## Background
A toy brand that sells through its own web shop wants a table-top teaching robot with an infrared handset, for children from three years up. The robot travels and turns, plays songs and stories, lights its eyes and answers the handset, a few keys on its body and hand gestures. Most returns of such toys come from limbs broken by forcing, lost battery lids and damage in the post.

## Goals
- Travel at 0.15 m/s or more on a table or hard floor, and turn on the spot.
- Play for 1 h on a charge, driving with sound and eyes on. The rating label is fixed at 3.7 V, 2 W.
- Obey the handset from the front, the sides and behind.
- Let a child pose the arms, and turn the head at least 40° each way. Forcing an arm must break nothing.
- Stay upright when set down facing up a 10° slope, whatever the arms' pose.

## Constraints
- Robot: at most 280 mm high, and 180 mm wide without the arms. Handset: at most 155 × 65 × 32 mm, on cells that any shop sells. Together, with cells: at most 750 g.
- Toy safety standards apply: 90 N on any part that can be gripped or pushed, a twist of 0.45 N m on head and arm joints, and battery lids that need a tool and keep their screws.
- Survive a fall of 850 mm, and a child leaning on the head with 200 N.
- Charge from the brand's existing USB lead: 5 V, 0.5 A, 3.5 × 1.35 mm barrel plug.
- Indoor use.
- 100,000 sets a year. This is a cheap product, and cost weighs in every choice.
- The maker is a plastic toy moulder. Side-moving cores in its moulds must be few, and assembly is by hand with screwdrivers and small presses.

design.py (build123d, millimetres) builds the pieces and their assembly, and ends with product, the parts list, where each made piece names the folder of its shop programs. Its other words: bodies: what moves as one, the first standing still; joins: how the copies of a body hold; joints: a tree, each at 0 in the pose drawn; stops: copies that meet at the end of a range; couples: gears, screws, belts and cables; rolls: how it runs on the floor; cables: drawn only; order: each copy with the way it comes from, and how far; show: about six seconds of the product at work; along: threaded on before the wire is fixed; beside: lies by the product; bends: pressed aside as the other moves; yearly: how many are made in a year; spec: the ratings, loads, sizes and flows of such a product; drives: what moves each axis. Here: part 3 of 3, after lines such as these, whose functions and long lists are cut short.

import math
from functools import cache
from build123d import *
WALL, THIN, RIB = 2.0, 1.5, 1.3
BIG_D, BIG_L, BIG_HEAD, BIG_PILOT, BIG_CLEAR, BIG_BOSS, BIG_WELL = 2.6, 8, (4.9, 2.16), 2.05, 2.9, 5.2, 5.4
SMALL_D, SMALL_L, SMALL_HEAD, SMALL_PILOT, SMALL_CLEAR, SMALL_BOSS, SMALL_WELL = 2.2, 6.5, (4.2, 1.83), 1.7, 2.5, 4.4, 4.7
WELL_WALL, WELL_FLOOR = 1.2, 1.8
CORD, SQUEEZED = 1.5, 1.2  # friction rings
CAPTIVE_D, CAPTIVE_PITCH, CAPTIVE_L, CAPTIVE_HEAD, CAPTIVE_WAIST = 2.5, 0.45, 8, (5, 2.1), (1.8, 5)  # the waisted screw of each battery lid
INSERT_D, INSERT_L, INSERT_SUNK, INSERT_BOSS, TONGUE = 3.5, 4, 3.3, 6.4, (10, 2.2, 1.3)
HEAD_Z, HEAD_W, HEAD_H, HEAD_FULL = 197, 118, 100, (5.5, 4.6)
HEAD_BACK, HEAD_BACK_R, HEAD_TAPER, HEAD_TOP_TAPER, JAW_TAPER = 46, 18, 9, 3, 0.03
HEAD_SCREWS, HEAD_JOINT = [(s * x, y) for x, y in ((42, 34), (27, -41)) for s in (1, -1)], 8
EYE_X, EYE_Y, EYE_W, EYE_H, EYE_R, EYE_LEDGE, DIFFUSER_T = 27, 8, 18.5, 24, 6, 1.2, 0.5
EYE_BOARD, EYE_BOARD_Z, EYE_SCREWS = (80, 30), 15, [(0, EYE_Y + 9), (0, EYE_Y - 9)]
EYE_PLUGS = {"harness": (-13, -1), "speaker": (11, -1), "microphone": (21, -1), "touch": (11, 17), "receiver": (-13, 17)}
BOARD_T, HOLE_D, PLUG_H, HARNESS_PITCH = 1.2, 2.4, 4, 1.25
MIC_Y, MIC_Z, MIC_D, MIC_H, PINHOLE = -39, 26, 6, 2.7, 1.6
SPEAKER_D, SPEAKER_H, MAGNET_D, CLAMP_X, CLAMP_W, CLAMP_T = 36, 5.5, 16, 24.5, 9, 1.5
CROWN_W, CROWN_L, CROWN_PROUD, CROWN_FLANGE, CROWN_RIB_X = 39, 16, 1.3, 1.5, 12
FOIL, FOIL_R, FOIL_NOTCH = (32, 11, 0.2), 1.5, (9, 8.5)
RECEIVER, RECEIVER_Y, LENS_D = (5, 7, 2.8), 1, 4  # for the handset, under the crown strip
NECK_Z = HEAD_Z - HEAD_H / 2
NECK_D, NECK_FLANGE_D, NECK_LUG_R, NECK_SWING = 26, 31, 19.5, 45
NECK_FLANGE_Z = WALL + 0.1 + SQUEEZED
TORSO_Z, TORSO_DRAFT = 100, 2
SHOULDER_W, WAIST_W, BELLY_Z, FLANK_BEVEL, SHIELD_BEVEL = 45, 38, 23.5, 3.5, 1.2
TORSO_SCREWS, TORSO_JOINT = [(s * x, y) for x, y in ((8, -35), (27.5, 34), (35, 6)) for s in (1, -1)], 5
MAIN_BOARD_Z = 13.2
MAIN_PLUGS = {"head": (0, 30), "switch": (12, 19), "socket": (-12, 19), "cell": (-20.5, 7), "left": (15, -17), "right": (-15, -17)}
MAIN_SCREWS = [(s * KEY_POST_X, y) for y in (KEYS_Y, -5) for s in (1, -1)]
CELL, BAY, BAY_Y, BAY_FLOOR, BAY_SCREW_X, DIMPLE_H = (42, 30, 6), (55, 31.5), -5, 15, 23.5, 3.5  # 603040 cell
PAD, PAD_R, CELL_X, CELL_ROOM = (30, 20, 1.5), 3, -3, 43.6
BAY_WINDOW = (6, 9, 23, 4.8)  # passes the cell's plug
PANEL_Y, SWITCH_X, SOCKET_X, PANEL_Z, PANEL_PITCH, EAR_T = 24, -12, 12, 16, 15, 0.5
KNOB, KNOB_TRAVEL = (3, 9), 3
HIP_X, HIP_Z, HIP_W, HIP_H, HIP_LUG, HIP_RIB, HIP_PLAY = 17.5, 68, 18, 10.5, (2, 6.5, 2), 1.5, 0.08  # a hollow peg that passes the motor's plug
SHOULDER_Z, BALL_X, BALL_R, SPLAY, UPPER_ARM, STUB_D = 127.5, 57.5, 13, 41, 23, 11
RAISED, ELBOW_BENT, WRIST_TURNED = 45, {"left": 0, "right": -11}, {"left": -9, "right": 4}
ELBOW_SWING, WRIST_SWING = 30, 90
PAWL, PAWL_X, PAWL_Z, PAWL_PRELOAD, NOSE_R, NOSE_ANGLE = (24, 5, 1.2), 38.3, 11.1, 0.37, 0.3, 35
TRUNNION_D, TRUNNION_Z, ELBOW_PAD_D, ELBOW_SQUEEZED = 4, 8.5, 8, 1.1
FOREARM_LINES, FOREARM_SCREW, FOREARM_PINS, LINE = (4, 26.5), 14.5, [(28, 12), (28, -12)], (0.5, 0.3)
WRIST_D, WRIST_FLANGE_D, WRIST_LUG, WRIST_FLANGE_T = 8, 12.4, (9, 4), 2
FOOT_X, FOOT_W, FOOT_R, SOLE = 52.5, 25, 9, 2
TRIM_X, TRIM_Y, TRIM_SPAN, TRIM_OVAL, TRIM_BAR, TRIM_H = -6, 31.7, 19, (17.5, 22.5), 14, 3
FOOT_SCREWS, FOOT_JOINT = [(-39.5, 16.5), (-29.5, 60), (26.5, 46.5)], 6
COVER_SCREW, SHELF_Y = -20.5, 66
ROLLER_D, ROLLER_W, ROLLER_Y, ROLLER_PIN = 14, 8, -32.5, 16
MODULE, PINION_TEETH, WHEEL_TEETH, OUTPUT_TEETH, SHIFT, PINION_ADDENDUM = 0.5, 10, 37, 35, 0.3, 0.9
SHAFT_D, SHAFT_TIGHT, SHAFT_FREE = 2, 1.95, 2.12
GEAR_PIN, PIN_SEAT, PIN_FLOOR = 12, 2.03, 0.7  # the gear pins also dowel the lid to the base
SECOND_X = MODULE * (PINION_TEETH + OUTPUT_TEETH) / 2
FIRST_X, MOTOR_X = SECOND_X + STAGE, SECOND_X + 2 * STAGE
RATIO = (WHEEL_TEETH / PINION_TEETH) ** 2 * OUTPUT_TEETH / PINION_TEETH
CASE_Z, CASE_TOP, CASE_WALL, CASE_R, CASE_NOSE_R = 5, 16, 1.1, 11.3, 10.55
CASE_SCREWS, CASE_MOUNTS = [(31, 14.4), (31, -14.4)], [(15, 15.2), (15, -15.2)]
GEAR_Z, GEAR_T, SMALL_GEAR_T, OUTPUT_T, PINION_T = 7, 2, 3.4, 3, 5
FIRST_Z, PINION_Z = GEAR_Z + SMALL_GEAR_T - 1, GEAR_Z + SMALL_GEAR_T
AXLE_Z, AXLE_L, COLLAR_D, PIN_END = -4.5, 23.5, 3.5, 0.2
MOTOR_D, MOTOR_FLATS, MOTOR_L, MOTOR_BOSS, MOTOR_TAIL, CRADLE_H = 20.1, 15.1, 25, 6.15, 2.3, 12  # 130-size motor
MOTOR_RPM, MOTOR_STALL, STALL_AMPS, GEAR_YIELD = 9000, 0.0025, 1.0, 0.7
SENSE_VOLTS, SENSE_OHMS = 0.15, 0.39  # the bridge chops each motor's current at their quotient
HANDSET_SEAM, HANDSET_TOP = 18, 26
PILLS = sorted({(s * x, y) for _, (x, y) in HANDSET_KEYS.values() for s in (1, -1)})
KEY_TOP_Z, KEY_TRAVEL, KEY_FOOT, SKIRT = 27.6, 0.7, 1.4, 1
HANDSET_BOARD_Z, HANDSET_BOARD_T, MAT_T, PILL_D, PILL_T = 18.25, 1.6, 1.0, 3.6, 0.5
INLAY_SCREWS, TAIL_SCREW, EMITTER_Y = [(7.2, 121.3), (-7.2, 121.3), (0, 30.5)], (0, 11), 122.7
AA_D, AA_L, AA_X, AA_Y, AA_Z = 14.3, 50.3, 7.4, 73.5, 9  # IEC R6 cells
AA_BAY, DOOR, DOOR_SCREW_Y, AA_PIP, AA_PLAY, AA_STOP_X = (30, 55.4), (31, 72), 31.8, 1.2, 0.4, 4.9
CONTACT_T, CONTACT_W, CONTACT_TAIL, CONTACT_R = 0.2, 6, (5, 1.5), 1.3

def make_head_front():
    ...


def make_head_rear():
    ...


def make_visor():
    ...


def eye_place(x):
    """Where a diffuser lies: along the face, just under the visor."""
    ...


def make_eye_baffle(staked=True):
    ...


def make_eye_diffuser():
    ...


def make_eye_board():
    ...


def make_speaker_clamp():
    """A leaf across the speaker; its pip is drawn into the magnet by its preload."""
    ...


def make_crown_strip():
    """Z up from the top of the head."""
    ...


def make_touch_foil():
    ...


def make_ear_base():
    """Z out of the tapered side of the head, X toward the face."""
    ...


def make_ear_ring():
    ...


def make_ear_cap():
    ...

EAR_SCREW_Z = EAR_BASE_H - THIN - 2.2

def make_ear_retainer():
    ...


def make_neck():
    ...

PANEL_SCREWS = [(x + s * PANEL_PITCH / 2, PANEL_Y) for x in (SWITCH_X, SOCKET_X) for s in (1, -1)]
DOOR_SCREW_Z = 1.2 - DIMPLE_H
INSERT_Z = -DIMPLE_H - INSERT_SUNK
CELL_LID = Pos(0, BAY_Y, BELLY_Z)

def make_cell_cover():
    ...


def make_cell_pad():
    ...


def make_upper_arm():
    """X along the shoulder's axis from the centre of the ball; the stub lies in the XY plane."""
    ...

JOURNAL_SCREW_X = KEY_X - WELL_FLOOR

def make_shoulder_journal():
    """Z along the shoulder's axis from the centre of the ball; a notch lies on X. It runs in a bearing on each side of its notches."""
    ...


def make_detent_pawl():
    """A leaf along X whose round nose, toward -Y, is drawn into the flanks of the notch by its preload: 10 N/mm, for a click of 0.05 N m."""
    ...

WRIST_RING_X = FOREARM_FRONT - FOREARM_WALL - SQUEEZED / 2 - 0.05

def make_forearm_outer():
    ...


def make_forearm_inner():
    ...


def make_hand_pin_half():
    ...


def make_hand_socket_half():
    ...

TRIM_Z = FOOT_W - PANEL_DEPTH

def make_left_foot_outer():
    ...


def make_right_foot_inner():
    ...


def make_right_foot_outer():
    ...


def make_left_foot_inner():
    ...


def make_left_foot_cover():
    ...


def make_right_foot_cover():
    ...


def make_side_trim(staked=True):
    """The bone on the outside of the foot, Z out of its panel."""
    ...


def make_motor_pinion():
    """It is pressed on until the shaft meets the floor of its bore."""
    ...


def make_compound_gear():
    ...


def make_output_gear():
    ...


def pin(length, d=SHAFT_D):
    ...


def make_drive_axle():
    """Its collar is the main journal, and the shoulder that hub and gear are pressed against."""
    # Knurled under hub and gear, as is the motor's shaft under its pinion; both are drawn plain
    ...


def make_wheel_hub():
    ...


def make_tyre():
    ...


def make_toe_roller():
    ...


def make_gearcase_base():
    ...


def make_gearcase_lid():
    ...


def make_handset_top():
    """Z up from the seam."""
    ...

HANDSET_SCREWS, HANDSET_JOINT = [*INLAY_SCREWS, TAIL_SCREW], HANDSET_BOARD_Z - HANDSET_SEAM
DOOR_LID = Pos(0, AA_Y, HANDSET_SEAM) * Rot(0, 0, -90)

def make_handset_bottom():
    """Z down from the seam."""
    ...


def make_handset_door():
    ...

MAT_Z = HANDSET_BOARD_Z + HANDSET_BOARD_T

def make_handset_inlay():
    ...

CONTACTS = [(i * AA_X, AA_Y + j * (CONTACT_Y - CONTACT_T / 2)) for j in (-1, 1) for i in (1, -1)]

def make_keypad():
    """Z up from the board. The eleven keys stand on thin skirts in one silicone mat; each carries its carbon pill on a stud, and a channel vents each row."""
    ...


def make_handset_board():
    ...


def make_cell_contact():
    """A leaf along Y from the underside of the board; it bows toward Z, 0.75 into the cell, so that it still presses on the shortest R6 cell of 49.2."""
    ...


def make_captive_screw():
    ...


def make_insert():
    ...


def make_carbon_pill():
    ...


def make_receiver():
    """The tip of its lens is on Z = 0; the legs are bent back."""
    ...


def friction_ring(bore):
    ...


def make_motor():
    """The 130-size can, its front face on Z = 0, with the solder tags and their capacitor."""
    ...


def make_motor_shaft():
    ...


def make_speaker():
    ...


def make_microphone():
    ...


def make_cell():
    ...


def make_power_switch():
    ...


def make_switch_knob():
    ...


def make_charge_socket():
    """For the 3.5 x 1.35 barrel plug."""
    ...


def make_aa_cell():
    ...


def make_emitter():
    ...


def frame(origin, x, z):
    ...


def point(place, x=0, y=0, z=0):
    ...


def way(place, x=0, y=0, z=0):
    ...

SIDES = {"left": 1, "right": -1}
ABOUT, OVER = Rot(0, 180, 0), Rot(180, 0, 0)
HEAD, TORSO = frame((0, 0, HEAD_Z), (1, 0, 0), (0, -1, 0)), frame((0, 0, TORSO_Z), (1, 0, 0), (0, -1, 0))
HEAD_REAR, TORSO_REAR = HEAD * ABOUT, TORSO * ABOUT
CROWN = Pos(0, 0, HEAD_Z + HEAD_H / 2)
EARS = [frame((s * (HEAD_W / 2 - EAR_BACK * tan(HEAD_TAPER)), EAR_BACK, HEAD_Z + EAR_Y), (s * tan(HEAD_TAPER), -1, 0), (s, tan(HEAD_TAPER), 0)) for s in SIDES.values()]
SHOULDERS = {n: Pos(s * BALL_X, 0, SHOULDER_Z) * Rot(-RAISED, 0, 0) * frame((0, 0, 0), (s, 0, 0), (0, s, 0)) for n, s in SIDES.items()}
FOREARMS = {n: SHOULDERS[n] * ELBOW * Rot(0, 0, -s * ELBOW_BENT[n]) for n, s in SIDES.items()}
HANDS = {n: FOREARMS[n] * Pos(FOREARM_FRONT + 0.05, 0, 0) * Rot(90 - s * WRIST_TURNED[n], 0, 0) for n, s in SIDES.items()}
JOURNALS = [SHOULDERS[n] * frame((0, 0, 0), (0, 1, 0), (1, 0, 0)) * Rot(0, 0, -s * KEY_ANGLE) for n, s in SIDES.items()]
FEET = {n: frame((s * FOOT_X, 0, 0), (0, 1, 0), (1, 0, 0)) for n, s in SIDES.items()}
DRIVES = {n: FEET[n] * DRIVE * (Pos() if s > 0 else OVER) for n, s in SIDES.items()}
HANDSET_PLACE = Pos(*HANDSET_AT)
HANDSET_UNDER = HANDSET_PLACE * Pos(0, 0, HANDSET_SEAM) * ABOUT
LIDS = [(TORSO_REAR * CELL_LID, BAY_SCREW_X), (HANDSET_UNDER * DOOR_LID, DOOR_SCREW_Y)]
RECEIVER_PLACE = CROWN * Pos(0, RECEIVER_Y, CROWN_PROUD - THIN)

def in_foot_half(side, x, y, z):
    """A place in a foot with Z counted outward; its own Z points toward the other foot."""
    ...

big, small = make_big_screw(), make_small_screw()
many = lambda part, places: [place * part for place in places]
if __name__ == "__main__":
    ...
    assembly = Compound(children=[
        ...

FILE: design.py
        *many(small, [TORSO * Pos(x, y, MAIN_BOARD_Z - BOARD_T) * OVER for x, y in MAIN_SCREWS]),  # Main board screw
        TORSO_REAR * Pos(CELL_X, BAY_Y, BAY_FLOOR) * make_cell(),  # Lithium cell-1
        TORSO_REAR * Pos(CELL_X, BAY_Y, BELLY_Z - THIN - PAD[2]) * make_cell_pad(),  # Cell pad-1
        TORSO_REAR * CELL_LID * make_cell_cover(),  # Cell cover-1
        *many(make_captive_screw(), [lid * Pos(x, 0, DOOR_SCREW_Z) for lid, x in LIDS]),  # Captive screw
        *many(make_insert(), [lid * Pos(x, 0, INSERT_Z) for lid, x in LIDS]),  # Lid insert
        TORSO_REAR * Pos(SWITCH_X, PANEL_Y, PANEL_Z) * make_power_switch(),  # Power switch-1
        TORSO_REAR * Pos(SWITCH_X + KNOB_TRAVEL / 2, PANEL_Y, PANEL_Z) * make_switch_knob(),  # Switch knob-1
        TORSO_REAR * Pos(SOCKET_X, PANEL_Y, PANEL_Z) * make_charge_socket(),  # Charge socket-1
        *many(small, [TORSO_REAR * Pos(x, y, PANEL_Z - EAR_T) * OVER for x, y in PANEL_SCREWS]),  # Panel screw
        *many(make_detent_pawl(), [frame((s * PAWL_X, -PAWL_Z, SHOULDER_Z), (0, 0, 1), (1, 0, 0)) for s in SIDES.values()]),  # Detent pawl
        Pos(0, 0, NECK_Z) * make_neck(),  # Neck-1
        Pos(0, 0, NECK_Z + NECK_FLANGE_Z - SQUEEZED / 2) * friction_ring(NECK_D),  # Neck ring-1
        HEAD * make_head_front(),  # Head front-1
        HEAD_REAR * make_head_rear(),  # Head rear-1
        *many(big, [HEAD_REAR * Pos(x, y, WELL_FLOOR - HEAD_JOINT) for x, y in HEAD_SCREWS]),  # Head screw
        HEAD * make_visor(),  # Visor-1
        HEAD * make_eye_baffle(),  # Eye baffle-1
        *many(make_eye_diffuser(), [HEAD * eye_place(x) for x in (EYE_X, -EYE_X)]),  # Eye diffuser
        HEAD * Pos(0, 0, EYE_BOARD_Z - BOARD_T) * make_eye_board(),  # Eye board-1
        *many(small, [HEAD * Pos(x, y, EYE_BOARD_Z - BOARD_T) * OVER for x, y in EYE_SCREWS]),  # Eye board screw
        HEAD * Pos(0, MIC_Y, MIC_Z) * make_microphone(),  # Microphone-1
        HEAD_REAR * Pos(0, 0, HEAD_BACK - WALL) * make_speaker(),  # Speaker-1
        HEAD_REAR * Pos(0, 0, HEAD_BACK - WALL - SPEAKER_H) * make_speaker_clamp(),  # Speaker clamp-1
        *many(small, [HEAD_REAR * Pos(x, 0, HEAD_BACK - WALL - SPEAKER_H - CLAMP_T) * OVER for x in (-CLAMP_X, CLAMP_X)]),  # Speaker screw
        CROWN * make_crown_strip(),  # Crown strip-1
        CROWN * Pos(0, 0, CROWN_PROUD - THIN - FOIL[2]) * make_touch_foil(),  # Touch foil-1
        RECEIVER_PLACE * make_receiver(),  # Infrared receiver-1
        *many(make_ear_base(), EARS),  # Ear base
        *many(make_ear_ring(), EARS),  # Ear ring
        *many(make_ear_cap(), EARS),  # Ear cap
        *many(make_ear_retainer(), EARS),  # Ear retainer
        *many(small, [ear * Pos(0, 0, EAR_SCREW_Z) * OVER for ear in EARS]),  # Ear screw
        *many(make_upper_arm(), SHOULDERS.values()),  # Upper arm
        *many(make_shoulder_journal(), JOURNALS),  # Shoulder journal
        *many(big, [journal * Pos(0, 0, JOURNAL_SCREW_X) * OVER for journal in JOURNALS]),  # Shoulder screw
        *many(friction_ring(TRUNNION_D), [arm * Pos(0, 0, STUB_D / 2 + 0.1 + ELBOW_SQUEEZED / 2) for arm in FOREARMS.values()]),  # Elbow ring
        *many(make_forearm_outer(), FOREARMS.values()),  # Forearm outer
        *many(make_forearm_inner(), [arm * OVER for arm in FOREARMS.values()]),  # Forearm inner
        *many(small, [arm * OVER * Pos(FOREARM_SCREW, 0, WELL_FLOOR) for arm in FOREARMS.values()]),  # Forearm screw
        *many(friction_ring(WRIST_D), [arm * Pos(WRIST_RING_X, 0, 0) * Rot(0, 90, 0) for arm in FOREARMS.values()]),  # Wrist ring
        *many(make_hand_pin_half(), HANDS.values()),  # Hand pin half
        *many(make_hand_socket_half(), HANDS.values()),  # Hand socket half
        FEET["left"] * make_left_foot_outer(),  # Left foot outer-1
        FEET["left"] * make_left_foot_inner(),  # Left foot inner-1
        FEET["right"] * make_right_foot_outer(),  # Right foot outer-1
        FEET["right"] * make_right_foot_inner(),  # Right foot inner-1
        *many(big, [in_foot_half(n, x, y, FOOT_JOINT - WELL_FLOOR) for n in SIDES for x, y in FOOT_SCREWS]),  # Foot screw
        Pos(FOOT_X, 0, 0) * make_left_foot_cover(),  # Left foot cover-1
        Pos(-FOOT_X, 0, 0) * make_right_foot_cover(),  # Right foot cover-1
        *many(big, [Pos(s * FOOT_X, COVER_SCREW, SHELF_Y) * OVER for s in SIDES.values()]),  # Foot cover screw
        *many(make_side_trim(), [in_foot_half(n, TRIM_X, TRIM_Y, TRIM_Z) * OVER for n in SIDES]),  # Side trim
        *many(make_gearcase_base(), DRIVES.values()),  # Gearcase base
        *many(make_gearcase_lid(), DRIVES.values()),  # Gearcase lid
        *many(big, [drive * Pos(x, y, CASE_Z) * OVER for drive in DRIVES.values() for x, y in CASE_SCREWS]),  # Gearcase screw
        *many(big, [drive * Pos(x, y, CASE_Z) * OVER for drive in DRIVES.values() for x, y in CASE_MOUNTS]),  # Drive screw
        *many(make_motor(), [drive * Pos(MOTOR_X, 0, CASE_Z) for drive in DRIVES.values()]),  # Motor
        *many(make_motor_shaft(), [drive * Pos(MOTOR_X, 0, CASE_Z) for drive in DRIVES.values()]),  # Motor shaft
        *many(make_motor_pinion(), [drive * Pos(MOTOR_X, 0, PINION_Z) for drive in DRIVES.values()]),  # Motor pinion
        *many(make_compound_gear(), [drive * Pos(x, 0, z) for drive in DRIVES.values() for x, z in ((FIRST_X, FIRST_Z), (SECOND_X, GEAR_Z))]),  # Compound gear
        *many(pin(GEAR_PIN), [drive * Pos(x, 0, CASE_Z + PIN_FLOOR) for drive in DRIVES.values() for x in (FIRST_X, SECOND_X)]),  # Gear pin
        *many(make_output_gear(), [drive * Pos(0, 0, GEAR_Z) for drive in DRIVES.values()]),  # Output gear
        *many(make_drive_axle(), [drive * Pos(0, 0, AXLE_Z) for drive in DRIVES.values()]),  # Drive axle
        *many(make_wheel_hub(), DRIVES.values()),  # Wheel hub
        *many(make_tyre(), DRIVES.values()),  # Tyre
        *many(make_toe_roller(), [foot * Pos(ROLLER_Y, ROLLER_D / 2, 0) for foot in FEET.values()]),  # Toe roller
        *many(pin(ROLLER_PIN), [foot * Pos(ROLLER_Y, ROLLER_D / 2, -ROLLER_PIN / 2) for foot in FEET.values()]),  # Roller pin
        HANDSET_PLACE * Pos(0, 0, HANDSET_SEAM) * make_handset_top(),  # Handset top-1
        HANDSET_UNDER * make_handset_bottom(),  # Handset bottom-1
        *many(big, [HANDSET_UNDER * Pos(x, y, RIB - HANDSET_JOINT) for x, y in HANDSET_SCREWS]),  # Handset screw
        HANDSET_PLACE * make_handset_inlay(),  # Handset inlay-1
        HANDSET_PLACE * Pos(0, 0, MAT_Z) * make_keypad(),  # Keypad-1
        *many(make_carbon_pill(), [HANDSET_PLACE * Pos(x, y, MAT_Z + KEY_TRAVEL) for x, y in PILLS]),  # Carbon pill
        HANDSET_PLACE * Pos(0, 0, HANDSET_BOARD_Z) * make_handset_board(),  # Handset board-1
        HANDSET_PLACE * frame((0, EMITTER_Y, HANDSET_SEAM), (1, 0, 0), (0, 1, 0)) * make_emitter(),  # Infrared emitter-1
        *many(make_cell_contact(), [HANDSET_PLACE * frame((x, y, HANDSET_BOARD_Z), (AA_Y - y, 0, 0), (0, AA_Y - y, 0)) * Pos(0, 0, -CONTACT_T / 2) for x, y in CONTACTS]),  # Cell contact
        *many(make_aa_cell(), [HANDSET_PLACE * frame((s * AA_X, AA_Y - s * AA_L / 2, AA_Z), (1, 0, 0), (0, s, 0)) for s in (1, -1)]),  # AA cell
        HANDSET_UNDER * DOOR_LID * make_handset_door(),  # Handset door-1
    ])


WHITE, NAVY, BLACK = "#f4f5f7 plastic", "#16305c plastic", "black plastic"
MADE = {
    ("ABS", WHITE): ["Torso front", "Torso rear", "Cell cover", "Neck", "Head front", "Head rear", "Ear ring", "Ear retainer", "Speaker clamp", "Upper arm", "Hand pin half", "Hand socket half",
                     "Left foot outer", "Left foot inner", "Right foot outer", "Right foot inner", "Handset top", "Handset bottom", "Handset door"],
    ("ABS", NAVY): ["Chest keys", "Badge", "Ear base", "Ear cap", "Forearm outer", "Forearm inner", "Left foot cover", "Right foot cover", "Side trim"],
    ("ABS", "#0b0d0d plastic"): ["Eye baffle", "Sensor shroud"],
    ("PC", "#c8412d plastic"): ["Crown strip"],  # dyed to pass infrared, and frosted inside
    ("ABS", "#9c1420 plastic"): ["Handset inlay"],
    ("PC", "#0c1411 clear"): ["Visor"],
    ("PC", "#0f2140 plastic"): ["Belly bar"],  # dyed to pass infrared
    ("PET", "#74c6f5 plastic"): ["Eye diffuser"],
    ("acetal (POM)", "white plastic"): ["Shoulder journal", "Detent pawl", "Compound gear", "Gearcase base", "Gearcase lid"],
    ("acetal (POM)", "dark grey plastic"): ["Toe roller"],
    ("PA6", "#ece6d0 plastic"): ["Motor pinion", "Output gear", "Wheel hub"],
    ("TPE", "dark grey rubber"): ["Tyre"],
    ("silicone", "#eef1f2 plastic"): ["Keypad"],
    ("foam", "black foam"): ["Cell pad"],
    ("copper", "copper"): ["Touch foil"],
    ("stainless spring steel 301", "nickel"): ["Cell contact"],
    ("bolt steel 23MnB4", "nickel"): ["Drive axle"],
    ("FR4", "green"): ["Main board", "Eye board", "Handset board"],
}
BIG_SCREWS = ["Torso screw", "Head screw", "Shoulder screw", "Foot screw", "Foot cover screw", "Gearcase screw", "Drive screw", "Handset screw"]
SMALL_SCREWS = ["Main board screw", "Panel screw", "Eye board screw", "Speaker screw", "Ear screw", "Forearm screw"]
MOTOR_NAME = f"brushed DC motor, 130 size, 3.7 V, {MOTOR_RPM} rpm, 2.5 mN m stall, with knurled shaft and 100 nF suppression capacitor"
SWITCH_NAME = "slide switch SS12F15G9, 0.5 A 50 V"

PIECES = {
    **{name: {"folder": name.lower().replace(" ", "_"), "material": material, "finish": finish} for (material, finish), names in MADE.items() for name in names},
    **{name: {"bought": f"TAPPING {BIG_D}x{BIG_L}"} for name in BIG_SCREWS},
    **{name: {"bought": f"TAPPING {SMALL_D}x{SMALL_L}"} for name in SMALL_SCREWS},
    **{name: {"bought": f"ORING {bore}x{CORD}"} for name, bore in (("Neck ring", NECK_D), ("Elbow ring", TRUNNION_D), ("Wrist ring", WRIST_D))},
    "Gear pin": {"bought": f"ISO2338 {SHAFT_D}x{GEAR_PIN}"},
    "Roller pin": {"bought": f"ISO2338 {SHAFT_D}x{ROLLER_PIN}"},
    "AA cell": {"bought": "CELL AA"},
    "Captive screw": {"bought": f"captive pan head screw M{CAPTIVE_D}x{CAPTIVE_L}, shank waisted to {CAPTIVE_WAIST[0]}", "finish": "zinc steel", "material": "steel", "grams": 0.4,
                      "threads": [{"male": True, "d": CAPTIVE_D, "pitch": CAPTIVE_PITCH, "from": [0, 0, -CAPTIVE_WAIST[1]], "to": [0, 0, -CAPTIVE_L]}]},
    "Lid insert": {"bought": f"INSERT M{CAPTIVE_D}x{INSERT_L}"},
    "Carbon pill": {"bought": f"conductive carbon pill {PILL_D} x {PILL_T}, under 100 ohm", "finish": BLACK, "material": "carbon-filled silicone", "grams": 0.01},
    "Infrared receiver": {"bought": "infrared receiver TSOP38238, 38 kHz, 3.3 V", "finish": BLACK, "grams": 0.3},
    "Motor": {"bought": MOTOR_NAME, "finish": "zinc steel", "grams": 16},
    "Motor shaft": {"bought": MOTOR_NAME, "finish": "steel", "material": "steel", "grams": 0.9},
    "Lithium cell": {"bought": "lithium polymer cell 603040, 3.7 V 0.6 Ah, with protection board and thermistor", "finish": "aluminium", "grams": 14},
    "Power switch": {"bought": SWITCH_NAME, "finish": "zinc steel", "grams": 1},
    "Switch knob": {"bought": SWITCH_NAME, "finish": BLACK, "grams": 0.1},
    "Charge socket": {"bought": "flanged DC socket 3.5 x 1.35, 5 V 0.5 A", "finish": BLACK, "grams": 1.2},
    "Speaker": {"bought": "speaker 36 mm, 8 ohm 0.5 W", "finish": BLACK, "grams": 8},
    "Microphone": {"bought": "electret microphone 6 x 2.7", "finish": "aluminium", "grams": 0.3},
    "Infrared emitter": {"bought": "infrared LED 5 mm, 940 nm, 100 mA", "finish": "clear", "grams": 0.3},
}
for ring in ("Neck ring", "Wrist ring"):  # 40 Shore and greased, for 0.1 and 0.015 N m
    PIECES[ring]["material"] = "silicone"
PIECES["Elbow ring"]["material"] = "rubber EPDM"  # 70 Shore and greased, for 0.02 N m, so that an elbow holds its forearm and bends before its shoulder clicks
for springy in ("Detent pawl", "Cell contact", "Chest keys", "Speaker clamp"):
    PIECES[springy]["flexible"] = True
for staked in ("Eye baffle", "Side trim"):
    PIECES[staked]["set"] = True


def copies(name, *numbers):
    return [f"{name}-{n}" for n in numbers]


def first(name, count):
    return copies(name, *range(1, count + 1))


def put(what, come_from=None, travel=40, **more):
    step = {"put": [what] if isinstance(what, str) else what, **more}
    return {**step, "from": list(come_from), "travel": travel} if come_from else step


def group(name, *steps):
    return {"group": name, "steps": list(steps)}


def hooked_in(what, lid, length):
    """A battery lid goes in aslant, tongue first, and swings shut."""
    return put(what, turn={"at": point(lid, -length / 2), "axis": way(lid, y=-1), "angle": 20}, path=[way(lid, 3.76, 0, 1.37), way(lid, z=30)])


def hinge(name, on, moves, place, axis, **more):
    return {"name": name, "type": "hinge", "on": on, "moves": moves, "at": point(place), "axis": list(axis), **more}


def lead(d, colour, spots, start, end, bodies=("frame",)):
    """A wire through the spots, which leaves along start and arrives along end; the last of bodies holds for the rest."""
    ways = [start, *[Vector(c) - Vector(a) for a, c in zip(spots, spots[2:])], end]
    return {"d": d, "finish": f"{colour} plastic", "through": [[bodies[min(k, len(bodies) - 1)], [round(v, 2) for v in spot], [round(v, 3) for v in Vector(w).normalized()]] for k, (spot, w) in enumerate(zip(spots, ways))]}


# A lead ends where it enters its keyed plug, PLUG_H over the board; the plug housings are left out
def main_plug(name, pin=0):
    x, y = MAIN_PLUGS[name]
    return point(TORSO, x + pin, y, MAIN_BOARD_Z - BOARD_T - PLUG_H)


def eye_plug(name, pin=0):
    x, y = EYE_PLUGS[name]
    return point(HEAD, x + pin, y, EYE_BOARD_Z - BOARD_T - PLUG_H)


UP, DOWN, FRONT, BACK = (0, 0, 1), (0, 0, -1), (0, -1, 0), (0, 1, 0)
BODIES = {
    "frame": ["Torso front-1"],
    "head": [*[f"{name}-1" for name in ("Head front", "Head rear", "Visor", "Eye baffle", "Eye board", "Microphone", "Speaker", "Speaker clamp", "Crown strip", "Touch foil", "Infrared receiver")], *first("Head screw", 4),
             *[c for name in ("Eye diffuser", "Eye board screw", "Speaker screw", "Ear base", "Ear ring", "Ear cap", "Ear retainer", "Ear screw") for c in first(name, 2)]],
    "switch": ["Switch knob-1"],
}
JOINTS = [
    hinge("neck", "frame", "head", Pos(0, 0, NECK_Z), UP, range=[-NECK_SWING, NECK_SWING], holds_by=["Neck ring-1", "Head front-1"]),
    {"name": "power", "type": "slide", "on": "frame", "moves": "switch", "at": point(TORSO_REAR, SWITCH_X, PANEL_Y, PANEL_Z), "axis": [1, 0, 0], "range": [0, KNOB_TRAVEL], "holds_by": ["Switch knob-1", "Power switch-1"]},
]
STOPS = [*[{"joint": "neck", "at": at, "between": ["Neck-1", "Head front-1"]} for at in (-NECK_SWING, NECK_SWING)],
         *[{"joint": "power", "at": at, "between": ["Switch knob-1", "Power switch-1"]} for at in (0, KNOB_TRAVEL)]]
JOINS = [
    ["Eye baffle-1", "Head front-1", "stake"], ["Visor-1", "Eye baffle-1", "glue"], ["Microphone-1", "Head front-1", "glue"], ["Touch foil-1", "Crown strip-1", "glue"],
    ["Infrared receiver-1", "Crown strip-1", "glue"], ["Badge-1", "Torso front-1", "glue"], ["Cell pad-1", "Cell cover-1", "glue"],
    ["Lid insert-1", "Torso rear-1", "press"], ["Lid insert-2", "Handset bottom-1", "press"], *[["Keypad-1", pill, "overmould"] for pill in first("Carbon pill", len(PILLS))],
    ["Infrared emitter-1", "Handset board-1", "solder"], *[[contact, "Handset board-1", "solder"] for contact in first("Cell contact", 4)],
]
COUPLES, MOTORS, WHEELS, BENDS, LIMB_STEPS, CABLES = [], [], [], [], [], []
WHEEL_STALL, MOTOR_AMPS = MOTOR_STALL * RATIO * GEAR_YIELD, SENSE_VOLTS / SENSE_OHMS

for k, (side, s) in enumerate(SIDES.items(), 1):
    one = lambda *names: [f"{name}-{k}" for name in names]
    pair = lambda name: copies(name, 2 * k - 1, 2 * k)
    arm, hand, drive, out, inward = FOREARMS[side], HANDS[side], DRIVES[side], (s, 0, 0), (-s, 0, 0)
    outer, inner, cover = (f"{side.title()} foot {name}-1" for name in ("outer", "inner", "cover"))
    (first_gear, second_gear), (pinion, output) = pair("Compound gear"), one("Motor pinion", "Output gear")
    BODIES.update({
        f"{side} upper arm": one("Upper arm", "Shoulder journal", "Shoulder screw", "Elbow ring"),
        f"{side} forearm": one("Forearm outer", "Forearm inner", "Forearm screw"),
        f"{side} hand": one("Hand pin half", "Hand socket half", "Wrist ring"),
        f"{side} wheel": one("Drive axle", "Output gear", "Wheel hub", "Tyre"),
        f"{side} second gear": [second_gear],
        f"{side} first gear": [first_gear],
        f"{side} rotor": one("Motor shaft", "Motor pinion"),
        f"{side} roller": one("Toe roller"),
    })
    elbow, wrist = ([-swing - posed[side], swing - posed[side]] for swing, posed in ((ELBOW_SWING, ELBOW_BENT), (WRIST_SWING, WRIST_TURNED)))
    JOINTS += [
        # The shoulder is posed from 45 behind to 120 ahead of hanging; it has no stop, so an arm that is forced clicks on round
        hinge(f"{side} shoulder", "frame", f"{side} upper arm", SHOULDERS[side], (-1, 0, 0), holds_by=one("Detent pawl", "Shoulder journal")),
        hinge(f"{side} elbow", f"{side} upper arm", f"{side} forearm", arm, way(arm, z=-s), range=elbow, after={f"{side} shoulder": 30}, holds_by=one("Elbow ring", "Forearm outer")),
        hinge(f"{side} wrist", f"{side} forearm", f"{side} hand", hand, way(arm, x=-s), range=wrist, holds_by=one("Wrist ring", "Forearm outer")),
        *[hinge(f"{side} {name}", "frame", f"{side} {name}", drive * Pos(x, 0), (1, 0, 0)) for name, x in (("wheel", 0), ("second gear", SECOND_X), ("first gear", FIRST_X), ("rotor", MOTOR_X))],
        hinge(f"{side} roller", "frame", f"{side} roller", FEET[side] * Pos(ROLLER_Y, ROLLER_D / 2), (1, 0, 0)),
    ]
    STOPS += [{"joint": f"{side} elbow", "at": at, "between": one("Upper arm", "Forearm outer")} for at in elbow]
    STOPS += [{"joint": f"{side} wrist", "at": at, "between": one(half, "Forearm inner")} for at, half in zip(wrist, ("Hand pin half", "Hand socket half")[::s])]
    JOINS += [[*one("Hand pin half", "Hand socket half"), "glue"], [*one("Side trim"), outer, "stake"], [*one("Motor pinion", "Motor shaft"), "press"], [*one("Motor", "Gearcase base"), "snap"],
              *[[*one(name, "Drive axle"), "press"] for name in ("Output gear", "Wheel hub")], [*one("Tyre", "Wheel hub"), "press"]]
    COUPLES += [
        {"follows": f"{side} second gear", "drive": f"{side} wheel", "ratio": -OUTPUT_TEETH / PINION_TEETH, "between": [second_gear, output]},
        {"follows": f"{side} first gear", "drive": f"{side} second gear", "ratio": -WHEEL_TEETH / PINION_TEETH, "between": [first_gear, second_gear]},
        {"follows": f"{side} rotor", "drive": f"{side} first gear", "ratio": -WHEEL_TEETH / PINION_TEETH, "between": [pinion, first_gear]},
    ]
    # Peak is the torque at the bridge's current limit and speed the unloaded one; a tyre slips at 0.023 N m.
    # The controller ramps the bridge over 0.3 s from rest to full speed and back: 1.0 m/s2, and the toes lift at 1.7
    MOTORS.append({"joint": f"{side} wheel", "by": one("Motor", "Motor shaft"), "rated": round(WHEEL_STALL / 4, 3), "peak": round(WHEEL_STALL * MOTOR_AMPS / STALL_AMPS, 3), "speed": round(6 * MOTOR_RPM / RATIO)})
    WHEELS += [[f"{side} wheel", *one("Tyre")], [f"{side} roller", *one("Toe roller")]]
    BENDS.append(one("Detent pawl", "Shoulder journal"))
    LIMB_STEPS += [
        group(f"{side} axle", put(one("Drive axle")), put(output, out)),
        group(f"{side} wheel", put(one("Wheel hub")), put(one("Tyre"), out)),
        group(f"{side} drive", put(one("Gearcase base")), put(one("Motor", "Motor shaft"), inward), put(pinion, out), put(pair("Gear pin"), out), put([f"@{side} axle"], out), put(second_gear, out), put(first_gear, out),
              put(one("Gearcase lid"), out), put(pair("Gearcase screw"), inward), put([f"@{side} wheel"], inward)),
        group(f"{side} foot", put(outer), put(one("Side trim"), out), put([f"@{side} drive"], inward, 60), put(pair("Drive screw"), inward), put(one("Roller pin"), inward), put(one("Toe roller"), inward),
              put(inner, inward, 50), put(copies("Foot screw", 3 * k - 2, 3 * k - 1, 3 * k), inward, 60), put(cover, UP, 50), put(one("Foot cover screw"), DOWN, 80)),
        group(f"{side} hand", put(one("Hand socket half")), put(one("Hand pin half"), way(hand, z=1), 20), put(one("Wrist ring"), in_place="opened")),
        group(f"{side} upper arm", put(one("Upper arm")), put(one("Shoulder journal"), inward), put(one("Shoulder screw"), inward), put(one("Elbow ring"), way(arm, z=1), 10)),
        group(f"{side} arm", put(one("Forearm outer")), put([f"@{side} upper arm"], way(arm, z=-1)), put([f"@{side} hand"], way(arm, z=-1)),
              put(one("Forearm inner"), way(arm, z=-1), 30), put(one("Forearm screw"), way(arm, z=-1), 25)),
    ]

# Keys bend their straps or skirts: a chest key travels 0.45 onto its switch, a handset key 0.7 onto its pads
# Rails: VBAT, 3.7 V, 1.1 A at the most, from the protected cell through a resettable fuse and a MOSFET that the slide switch works, which cuts the drives;
#   3.3 V, 0.05 A, from the regulator on the main board; 5 V, 0.06 A, from a charge pump on the main board to the eyes, and to the regulator for the head's sensors;
#   5 V, 0.3 A, from the socket to the charger only; 3 V, 0.1 A pulsed, from the handset's cells.
# Motors, limited to 0.38 A: one half each of the dual bridge, by a 26 AWG pair through the hip. There are no brakes, encoders or fans.
# Speaker: amplifier on the main board; eyes: two transistors on the eye board; microphone, touch foil and the crown's receiver: inputs by way of the eye board. All share the neck harness.
# Chest keys, gesture emitters and their two receivers stand on the main board itself.
MOTOR_WAY, MOTOR_LOOP = [(38.5, -14, 52), (44, -10, 58), (44, -3, 65), (37, 0, HIP_Z), (21, 0, HIP_Z), (13.5, 1, 73)], [(7, 5, 80), (7, 8, 90), (13, 7, 92), (16, 1, 86)]
PANEL_LOOP = [(9, 3, 119), (3.5, 5, 109), (4.5, 4, 99), (11, 2, 97), (15, 1, 104), (13, -1, 114)]
CELL_LOOP, SPEAKER_LOOP = [(-23.5, 9, 102), (-28, 7, 90), (-23, 3, 84), (-19.5, 0, 91), (-20.5, -2, 101)], [(4, 30, -22), (18, 24, -30), (28, 16, -16), (16, 8, -3)]
for (side, s), (pin_x, colour) in [(side, pole) for side in SIDES.items() for pole in ((1, "red"), (-1, "black"))]:
    tag = point(DRIVES[side], MOTOR_X + MOTOR_FLATS / 2 + 1.3, 4 * s * pin_x, CASE_Z + 1.5 - MOTOR_L)
    CABLES.append(lead(1.1, colour, [tag, *[(s * x, y - 0.8 * pin_x, z) for x, y, z in MOTOR_WAY], *[(s * x + 0.7 * pin_x, *rest) for x, *rest in MOTOR_LOOP], main_plug(side, pin_x)], (s, -0.5, 0.3), FRONT))
for pin_x, colour in ((1, "red"), (-1, "black")):
    CABLES += [
        *[lead(1.1, colour, [point(TORSO_REAR, at - 2 * pin_x, PANEL_Y, PANEL_Z - depth), *[(s * x + 0.7 * pin_x, *rest) for x, *rest in PANEL_LOOP], main_plug(name, pin_x)], FRONT, FRONT)
          for name, at, depth, s in (("switch", SWITCH_X, 8, 1), ("socket", SOCKET_X, 7, -1))],
        lead(0.9, colour, [point(HEAD_REAR, -pin_x, -13, HEAD_BACK - WALL - 2.8), *[(x + pin_x, y, HEAD_Z + z) for x, y, z in SPEAKER_LOOP], eye_plug("speaker", 0.6 * pin_x)], FRONT, FRONT, ["head"]),
        lead(0.8, colour, [point(HEAD, pin_x, MIC_Y, MIC_Z - MIC_H), (12 + pin_x, -4, HEAD_Z - 26), (20 + pin_x, 2, HEAD_Z - 9), eye_plug("microphone", 0.6 * pin_x)], BACK, FRONT, ["head"]),
    ]
for k, colour in enumerate(("white", "black", "red"), -1):
    z = TORSO_Z + BAY_WINDOW[3] + 1.5 * k
    CABLES.append(lead(1, colour, [(-CELL_X - CELL[0] / 2, BAY_FLOOR + 4.5, z), (-BAY_WINDOW[2], BAY_FLOOR - 0.5, z), *[(x + 1.2 * k, *rest) for x, *rest in CELL_LOOP], main_plug("cell", 2 * k)], (-1, 0, 0), FRONT))
    leg = point(RECEIVER_PLACE, 2 * k, RECEIVER[1] / 2 - 0.5, -LENS_D / 2 - RECEIVER[2] - 3)
    CABLES.append(lead(0.8, colour, [leg, (1.5 * k - 4, 9, HEAD_Z + 31), (HARNESS_PITCH * k - 11, 3, HEAD_Z + 19), eye_plug("receiver", HARNESS_PITCH * k)], DOWN, FRONT, ["head"]))
CABLES.append(lead(0.8, "yellow", [point(CROWN, 8, 0, CROWN_PROUD - THIN - FOIL[2]), (9, 0, HEAD_Z + 28), eye_plug("touch")], DOWN, FRONT, ["head"]))
for k, colour in enumerate(("red", "black", "black", "red", "blue", "green", "white", "yellow", "orange")):  # the nine cores of the neck harness
    x = HARNESS_PITCH * (k - 4)
    spots = [main_plug("head", x), (x, 2.5, NECK_Z - 5), (x, 5, NECK_Z + 14), (x - 6, 12, HEAD_Z - 16), (x - 12, 3, HEAD_Z - 2), eye_plug("harness", x)]
    CABLES.append(lead(0.8, colour, spots, BACK, FRONT, ["frame", "frame", "head"]))

HEAD_STEPS = [
    *[group(f"{side} ear", put(f"Ear cap-{k}"), put(f"Ear ring-{k}", way(ear, z=-1)), put(f"Ear base-{k}", way(ear, z=-1)), put(f"Ear retainer-{k}", way(ear, z=-1)), put(f"Ear screw-{k}", way(ear, z=-1)))
      for k, (side, ear) in enumerate(zip(SIDES, EARS), 1)],
    group("crown", put("Crown strip-1"), put("Touch foil-1", DOWN), put("Infrared receiver-1", DOWN)),
    group("neck", put("Neck-1"), put("Neck ring-1", in_place="opened")),
    group("face", put("Head front-1"), put("Eye baffle-1", FRONT), put(first("Eye diffuser", 2), FRONT), put("Visor-1", FRONT), put("Eye board-1", BACK), put(first("Eye board screw", 2), BACK), put("Microphone-1", BACK)),
    group("head", put("Head rear-1"), put("Speaker-1", FRONT, 60), put("Speaker clamp-1", FRONT, 60), put(first("Speaker screw", 2), FRONT, 60),
          *[put([f"@{side} ear"], way(ear, x=1), 50) for side, ear in zip(SIDES, EARS)], put(["@crown"], FRONT), put(["@neck"], FRONT), put(["@face"], FRONT, 50), put(first("Head screw", 4), BACK, 70)),
]
TORSO_STEPS = [
    group("cell cover", put("Cell cover-1"), put("Cell pad-1", FRONT)),
    group("back", put("Torso rear-1"), put("Lid insert-1", FRONT), put(["Power switch-1", "Switch knob-1"], FRONT), put("Charge socket-1", FRONT), put(first("Panel screw", 4), FRONT),
          put("Lithium cell-1", BACK), hooked_in("@cell cover", LIDS[0][0], BAY[0]), put("Captive screw-1", BACK)),
    group("robot", put("Torso front-1"), put("Badge-1", FRONT), put("Chest keys-1", BACK), put("Belly bar-1", BACK), put("Sensor shroud-1", BACK), put("Main board-1", BACK), put(first("Main board screw", 4), BACK),
          *[put([f"@{side} foot"], (s, 0, 0), 50) for side, s in SIDES.items()], put(first("Detent pawl", 2), BACK), put(["@head"], BACK, 90), *[put([f"@{side} arm"], BACK, 130) for side in SIDES],
          put(["@back"], BACK, 60), put(first("Torso screw", len(TORSO_SCREWS)), BACK)),  # head, motors, cell, switch and socket are plugged in before the back goes on
]
HANDSET_STEPS = [
    group("handset board", put("Handset board-1"), put(first("Cell contact", 4), DOWN), put("Infrared emitter-1", BACK)),
    group("keypad", put("Keypad-1"), put(first("Carbon pill", len(PILLS)), DOWN)),
    group("handset bottom", put("Handset bottom-1"), put("Lid insert-2", UP)),
    group("handset", put("Handset inlay-1"), put("Handset top-1", DOWN), put(["@keypad"], DOWN), put(["@handset board"], DOWN), put(["@handset bottom"], DOWN), put(first("Handset screw", 4), DOWN),
          put(first("AA cell", 2), DOWN), hooked_in("Handset door-1", LIDS[1][0], DOOR[1]), put("Captive screw-2", DOWN)),
]

product = {
    "name": "Infrared teaching robot with handset",
    "yearly": 100000,
    "pieces": PIECES,
    "bodies": BODIES,
    "joins": JOINS,
    "joints": JOINTS,
    "stops": STOPS,
    "couples": COUPLES,
    "drives": MOTORS,
    "rolls": {"along": [0, -1, 0], "wheels": WHEELS},
    "bends": BENDS,
    "beside": ["Handset bottom-1"],
    "cables": CABLES,
    "order": [*LIMB_STEPS, *HEAD_STEPS, *TORSO_STEPS, *HANDSET_STEPS, put(["@robot"]), put(["@handset"], UP)],
    "show": [
        {"light": True, "seconds": 0.4},
        {"move": {"roll": 90, "neck": -35, "left shoulder": 70, "right shoulder": -40}, "seconds": 1.5},
        {"move": {"neck": 35, "left elbow": 25, "left wrist": 80, "left shoulder": 0, "right shoulder": 70}, "seconds": 1.3},
        {"move": {"right elbow": 35, "right wrist": 80, "left elbow": -20, "left wrist": -60}, "seconds": 1},
        {"move": {"roll": 0, "neck": 0, **{f"{side} {name}": 0 for side in SIDES for name in ("shoulder", "elbow", "wrist")}}, "seconds": 1.8},
    ],
    "spec": {
        "grams": 656,
        "volts": 3.7, "watts": 2, "run_hours": 1,  # driving with sound and eyes on
        "use": "toy", "drop_mm": 850,
        "loads": [
            *[{"on": copy, "newtons": 90, "way": list(pull)} for copy, pull in (("Hand pin half-1", way(FOREARMS["left"], x=1)), ("Ear cap-1", (1, 0, 0)), ("Left foot cover-1", UP), ("Head rear-1", UP),
                                                                                         ("Left foot outer-1", DOWN), ("Visor-1", BACK))],
            {"on": "Head front-1", "newtons": 200, "way": list(DOWN)},  # a child leans on it
            *[{"joint": joint, "newton_metres": 0.45} for joint in ("neck", "left elbow", "left wrist")],
        ],
    },
}
